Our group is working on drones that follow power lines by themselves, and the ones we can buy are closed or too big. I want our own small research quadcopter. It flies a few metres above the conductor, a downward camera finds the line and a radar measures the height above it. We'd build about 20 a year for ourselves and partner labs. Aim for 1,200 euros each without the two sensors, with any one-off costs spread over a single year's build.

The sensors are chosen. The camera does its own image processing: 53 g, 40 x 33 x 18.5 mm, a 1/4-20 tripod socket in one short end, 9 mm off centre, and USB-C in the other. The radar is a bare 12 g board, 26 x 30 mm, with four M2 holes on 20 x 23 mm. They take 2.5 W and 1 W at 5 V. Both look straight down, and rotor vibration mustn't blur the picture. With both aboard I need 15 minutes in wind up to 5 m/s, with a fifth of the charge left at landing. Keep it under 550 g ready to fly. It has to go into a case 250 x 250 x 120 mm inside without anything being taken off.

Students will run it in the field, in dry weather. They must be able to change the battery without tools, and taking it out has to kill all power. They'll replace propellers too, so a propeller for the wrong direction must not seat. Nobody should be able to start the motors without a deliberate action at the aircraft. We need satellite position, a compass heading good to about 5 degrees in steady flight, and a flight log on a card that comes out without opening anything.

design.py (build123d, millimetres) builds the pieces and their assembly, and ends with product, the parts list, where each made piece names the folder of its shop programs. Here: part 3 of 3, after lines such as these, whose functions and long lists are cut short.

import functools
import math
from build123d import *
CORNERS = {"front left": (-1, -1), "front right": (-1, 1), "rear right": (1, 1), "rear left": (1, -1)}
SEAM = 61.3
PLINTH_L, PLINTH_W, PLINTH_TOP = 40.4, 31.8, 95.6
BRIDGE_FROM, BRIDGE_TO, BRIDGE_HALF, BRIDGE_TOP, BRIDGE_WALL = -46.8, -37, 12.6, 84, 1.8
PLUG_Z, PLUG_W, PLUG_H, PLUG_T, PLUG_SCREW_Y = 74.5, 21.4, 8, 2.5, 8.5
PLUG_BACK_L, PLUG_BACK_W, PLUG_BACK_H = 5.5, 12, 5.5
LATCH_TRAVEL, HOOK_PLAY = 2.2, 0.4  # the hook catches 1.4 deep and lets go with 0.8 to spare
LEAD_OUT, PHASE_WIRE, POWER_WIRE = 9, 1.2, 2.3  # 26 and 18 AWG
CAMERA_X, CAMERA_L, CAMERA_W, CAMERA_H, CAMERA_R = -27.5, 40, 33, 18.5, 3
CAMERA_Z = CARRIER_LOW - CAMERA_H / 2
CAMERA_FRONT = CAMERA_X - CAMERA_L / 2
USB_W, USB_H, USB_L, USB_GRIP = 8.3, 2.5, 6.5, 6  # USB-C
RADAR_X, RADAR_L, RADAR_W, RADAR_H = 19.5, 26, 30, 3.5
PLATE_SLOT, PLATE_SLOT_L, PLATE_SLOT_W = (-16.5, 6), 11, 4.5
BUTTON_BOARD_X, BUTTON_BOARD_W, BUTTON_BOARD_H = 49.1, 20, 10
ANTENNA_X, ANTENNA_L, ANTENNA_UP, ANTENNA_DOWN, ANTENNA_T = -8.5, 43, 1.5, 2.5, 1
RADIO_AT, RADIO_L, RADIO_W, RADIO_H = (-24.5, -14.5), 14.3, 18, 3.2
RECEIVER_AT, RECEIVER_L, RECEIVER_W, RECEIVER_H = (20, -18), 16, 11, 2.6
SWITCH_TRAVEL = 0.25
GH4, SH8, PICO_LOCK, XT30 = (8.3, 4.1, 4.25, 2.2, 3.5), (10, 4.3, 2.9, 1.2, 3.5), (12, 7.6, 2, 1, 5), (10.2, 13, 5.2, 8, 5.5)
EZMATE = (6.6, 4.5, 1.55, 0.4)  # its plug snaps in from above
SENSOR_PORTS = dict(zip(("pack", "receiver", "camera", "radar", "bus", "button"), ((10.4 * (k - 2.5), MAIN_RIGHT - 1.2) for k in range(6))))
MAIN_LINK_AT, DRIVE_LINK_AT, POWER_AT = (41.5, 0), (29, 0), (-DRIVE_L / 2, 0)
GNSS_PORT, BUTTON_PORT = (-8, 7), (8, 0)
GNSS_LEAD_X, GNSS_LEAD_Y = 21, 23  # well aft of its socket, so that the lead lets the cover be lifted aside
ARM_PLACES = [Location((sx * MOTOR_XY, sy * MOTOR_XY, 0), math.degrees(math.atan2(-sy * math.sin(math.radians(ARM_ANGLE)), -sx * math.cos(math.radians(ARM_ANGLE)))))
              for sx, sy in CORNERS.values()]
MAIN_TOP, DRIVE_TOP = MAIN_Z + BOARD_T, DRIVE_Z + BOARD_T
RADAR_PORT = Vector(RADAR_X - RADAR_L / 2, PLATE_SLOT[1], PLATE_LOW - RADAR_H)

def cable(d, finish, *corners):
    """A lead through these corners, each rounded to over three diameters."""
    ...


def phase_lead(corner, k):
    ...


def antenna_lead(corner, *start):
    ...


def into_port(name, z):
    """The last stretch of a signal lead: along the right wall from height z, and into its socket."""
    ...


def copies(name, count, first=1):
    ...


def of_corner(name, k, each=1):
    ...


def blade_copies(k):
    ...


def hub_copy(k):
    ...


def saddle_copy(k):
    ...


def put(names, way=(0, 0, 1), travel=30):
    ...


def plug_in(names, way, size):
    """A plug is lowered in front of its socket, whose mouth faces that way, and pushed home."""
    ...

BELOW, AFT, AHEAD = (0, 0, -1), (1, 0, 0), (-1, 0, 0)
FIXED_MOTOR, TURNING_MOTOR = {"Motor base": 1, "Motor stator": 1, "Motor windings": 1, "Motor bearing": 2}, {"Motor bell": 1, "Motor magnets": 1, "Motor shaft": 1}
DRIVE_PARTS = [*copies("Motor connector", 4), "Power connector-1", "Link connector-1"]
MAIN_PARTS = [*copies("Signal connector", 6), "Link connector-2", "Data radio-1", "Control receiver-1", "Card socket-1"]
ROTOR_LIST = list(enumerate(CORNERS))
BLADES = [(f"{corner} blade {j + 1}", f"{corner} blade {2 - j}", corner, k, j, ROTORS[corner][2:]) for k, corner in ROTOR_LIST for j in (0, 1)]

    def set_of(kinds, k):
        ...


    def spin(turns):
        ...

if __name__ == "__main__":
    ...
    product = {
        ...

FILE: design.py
        # Rails
        #   11.55 V, 5 A in hover and 21 A peak: three cells, 25 A fuse and cut-off on the pack board (closed by the pack's own controller), battery plug, red and black leads, XT30, drive board
        #   11.55 V, 0.7 A: 1 A fuse on the drive board, link cable, main board
        #   5 V, 3 A: step-down converter on the main board, for the control receiver and, each through a resettable fuse, the camera and the radar with the spare port
        #   3.3 V, 1 A: regulator on the main board, for processors, sensors, data radio, GNSS board and button board
        # Loads and inputs
        #   each motor: one channel of the drive board with gate drivers and a shunt that limits it to 6 A, three phase leads laid into its arm with their plug on; no brake or encoder, the idle phase is sensed
        #   four PWM commands and the drives' enable: control processor, link cable
        #   camera: the control processor's USB host port, 12 Mbit/s; the camera finds the line itself and sends results at 10 Hz and compressed stills for the card
        #   radar: a serial port; satellite receiver and compass: an I2C bus of their own; all by the signal connectors
        #   battery: a thermistor and a coding resistor on the plug's data pins, both outside the cut-off, so that nothing bridges it
        #   arming button: button board, its lead, straight through the main board and the link cable's eighth core to a retriggerable timer on the drive board, which alone feeds the four drive controllers and their gate drivers
        #   only the button starts that timer, and it is held reset at power-up; the supply comes 5 s after the press, phase pulses above 5 V keep it running, it stops 10 s after the last, and the processor's enable can only stop it sooner
        # The processors take their firmware through test pads, and the data radio through the control processor; it is no part of this design
        # Each white or black signal lead is a flat cable of four or eight cores, given by its thickness
        "cables": [
            *[phase_lead(corner, k) for corner in CORNERS for k in range(3)],
            *[cable(POWER_WIRE, finish, (BRIDGE_FROM - 2.4, y, PLUG_Z - PLUG_BACK_H / 2), (BRIDGE_FROM - 2.4, y, DRIVE_TOP + XT30[2] / 2), (POWER_AT[0] - XT30[3], y, DRIVE_TOP + XT30[2] / 2))
              for y, finish in ((-2.5, "red silicone"), (2.5, "black silicone"))],
            cable(0.8, "white plastic", (BRIDGE_FROM - 2.4, 5, PLUG_Z - PLUG_BACK_H / 2), (BRIDGE_FROM - 2.4, 5, 65.3), (SENSOR_PORTS["pack"][0], 12, 65.3), *into_port("pack", 65.3)),
            cable(0.8, "white plastic", (BUTTON_BOARD_X - 0.8, BUTTON_PORT[0] + EZMATE[3], SEAM), (BUTTON_BOARD_X - 0.8, 11.5, SEAM), (40, 11.5, 65.3), (SENSOR_PORTS["button"][0], 11.5, 65.3), *into_port("button", 65.3)),
            cable(0.6, "white plastic", (GNSS_PORT[0], GNSS_PORT[1] + EZMATE[3], PLINTH_TOP - EZMATE[2] / 2), (GNSS_PORT[0], 10, PLINTH_TOP - EZMATE[2] / 2), (GNSS_PORT[0], 12, 92.9),
                  (GNSS_PORT[0], 15.2, 92), (GNSS_PORT[0], 17.3, 90.8), (GNSS_PORT[0], 20.2, 88), (GNSS_PORT[0], GNSS_LEAD_Y, 77), (GNSS_PORT[0], GNSS_LEAD_Y, 70), (GNSS_LEAD_X, GNSS_LEAD_Y, 70),
                  (GNSS_LEAD_X, GNSS_LEAD_Y, 65), *into_port("receiver", 65)),
            cable(0.8, "black plastic", (CAMERA_FRONT + CAMERA_L + USB_GRIP / 2, 8, CAMERA_Z), (-3, 19, CAMERA_Z), (-1, 27, 37), *into_port("camera", 46)),
            cable(0.8, "black plastic", RADAR_PORT - Vector(EZMATE[3], 0, EZMATE[2] / 2), (RADAR_X + PLATE_SLOT[0], PLATE_SLOT[1], RADAR_PORT.Z - EZMATE[2] / 2),
                  (RADAR_X + PLATE_SLOT[0], PLATE_SLOT[1], 42.6), *into_port("radar", 42.6)),
            cable(0.8, "white plastic", (MAIN_LINK_AT[0] + SH8[3], 0, MAIN_TOP + SH8[2] / 2), (46, 0, MAIN_TOP + SH8[2] / 2), (46, 0, DRIVE_TOP + SH8[2] / 2), (DRIVE_LINK_AT[0] + SH8[3], 0, DRIVE_TOP + SH8[2] / 2)),
            cable(0.8, "grey plastic", (RADIO_AT[0] - RADIO_L / 2 + 0.8, -18, 59.8), (-34.6, -18, 59.8), (-36, -21.5, 54), (-36.5, -26.6, 48.6), (-33, -27.6, 51), (ANTENNA_X - ANTENNA_L / 2, -27.2, 51.7)),
            antenna_lead("rear left", (RECEIVER_AT[0] + RECEIVER_L / 2 - 0.8, -19, 59.6), (33, -17, 60)),
            antenna_lead("rear right", (RECEIVER_AT[0] + RECEIVER_L / 2 - 0.8, -15, 59.6), (32, -13, 61.5), (32, 12, 62)),
        ],
        "order": [
            {"group": "aircraft", "steps": [
                put(["Lower shell-1"]),
                put([*copies("Board insert", 8), "Belly insert-5"]),
                put(copies("Belly insert", 4), BELOW),
                {"group": "drive board", "steps": [put(["Drive board-1"]), put(DRIVE_PARTS)]},
                put(["@drive board"]),
                put(copies("Drive board screw", 4)),
                {"group": "button board", "steps": [put(["Button board-1"]), put(["Arming switch-1", "Arming button-1"], AFT), put(["Flat connector-1"], AHEAD)]},
                put(["@button board"]),
                *[step for k, corner in ROTOR_LIST for step in (
                    {"group": f"{corner} arm", "steps": [put(of_corner("Arm", k)), put(of_corner("Arm insert", k, 3)), put(set_of(FIXED_MOTOR | TURNING_MOTOR, k)), put(of_corner("Motor screw", k, 4), BELOW)]},
                    {"group": f"{corner} leg", "steps": [put(of_corner("Leg", k)), put(of_corner("Leg insert", k, 2))]},
                    put([f"@{corner} leg"], BELOW),
                    put([f"@{corner} arm"]),
                    put(of_corner("Leg screw", k, 2)),
                    plug_in(of_corner("Motor plug", k), (CORNERS[corner][0], 0, 0), PICO_LOCK))],
                # Radar and camera go on while the hull is open, and their leads come in through the right flank
                put(copies("Standoff", 4), BELOW),
                {"group": "radar plate", "steps": [put(["Radar plate-1"]), put(["Cable grommet-1"])]},
                put(["@radar plate"], BELOW),
                {"group": "radar", "steps": [put(["Radar-1"]), put(["Flat connector-3"], BELOW)]},
                put(["@radar"], BELOW),
                put(copies("Radar screw", 4), BELOW),
                {"group": "damper frame", "steps": [put(["Damper frame-1"]), put(copies("Damper", 4), BELOW)]},
                put(["@damper frame"], BELOW),
                put(["Mount screw-1"], BELOW),
                {"group": "camera", "steps": [put(["Camera carrier-1"]), put(["Camera-1"], BELOW), put(["Tripod screw-1"], AHEAD), put(["Camera plug-1"], AFT)]},
                put(["@camera"], BELOW),
                # The power lead is plugged in while the drive board lies open; the battery plug at its other end waits for the tray, and leans forward to let the main board in
                plug_in(["Link plug-1"], AFT, SH8),
                plug_in(["Power plug-1"], AHEAD, XT30),
                put(["Battery plug-1"]),
                {"group": "main board", "steps": [put(["Main board-1"]), put(MAIN_PARTS), put(["Barometer foam-1"]), put(copies("Board grommet", 4)), put(copies("Grommet sleeve", 4))]},
                {**put(["@main board"]), "aside": {"Battery plug-1": (-8, 0, 0)}},
                put(copies("Main board screw", 4)),
                plug_in(["Link plug-2"], AFT, SH8),
                plug_in(copies("Signal plug", 5), (0, 1, 0), GH4),
                *[put([f"Leg antenna-{k + 1}"], tuple(-place.x_axis.direction)) for k, place in enumerate(ARM_PLACES[2:])],
                {"put": copies("Leg tape", 2), "in_place": "wound"},
                put(["Flank antenna-1", "Memory card-1"], (0, -1, 0)),
                put(["Battery tray-1"]),
                put(copies("Plug screw", 2), AHEAD),
                put(copies("Tray screw", 8)),
                {"group": "receiver", "steps": [put(["GNSS board-1"]), put(["Patch antenna-1"]), put(["Flat connector-2"], BELOW)]},
                {"group": "cover", "steps": [put(["Top cover-1"]), put(copies("Roof insert", 4)), put(["@receiver"]), put(copies("GNSS screw", 4))]},
                put(["@cover"], travel=40),
                put(copies("Cover screw", 4)),
                put(["Antenna cap-1"]),
                put([hub_copy(k) for k in range(4)]),
                put(copies("Hub screw", 8)),
                *[step for k, corner in ROTOR_LIST for step in (
                    {"group": f"{corner} propeller", "steps": [put([*of_corner("Blade pivot", k, 2), *blade_copies(k), *of_corner("Hub strap", k)]), put([saddle_copy(k)], BELOW)]},
                    put([f"@{corner} propeller"]))],
                put(copies("Strap screw", 4)),
            ]},
            put(["Battery floor-1"]),
            *[put([f"{name}-{k + 1}"]) for k in range(3) for name in ("Cell tape", "Cell")],
            {"group": "pack board", "steps": [put(["Pack board-1"]), put(["Battery socket-1"], AHEAD)]},
            put(["@pack board"], AHEAD),
            put(["Latch spring-1"]),
            put(["Battery latch-1"]),
            put(["Battery case-1"]),
            {**put(["@aircraft"], AHEAD, 105), "aside": {"Battery latch-1": (0, 0, -LATCH_TRAVEL)}},
        ],
        "show": [
            {"move": {"arming button": SWITCH_TRAVEL}, "seconds": 0.3},
            {"move": {"arming button": 0}, "seconds": 0.2},
            {"move": {**spin(0.5), **{name: -folds[j] for name, _, _, _, j, folds in BLADES}}, "seconds": 1.8},
            {"move": spin(6.5), "seconds": 4, "steady": True},
        ],
        # Hover takes 57 W, and 62 W in wind; four fifths of the cells' 19.6 Wh last 15 minutes at that
        "spec": {"grams": 486, "size": [240, 240, None], "volts": 11.55, "watts": 62, "run_hours": 0.25, "mates": [["Camera-1", "1/4-20"]]},
    }
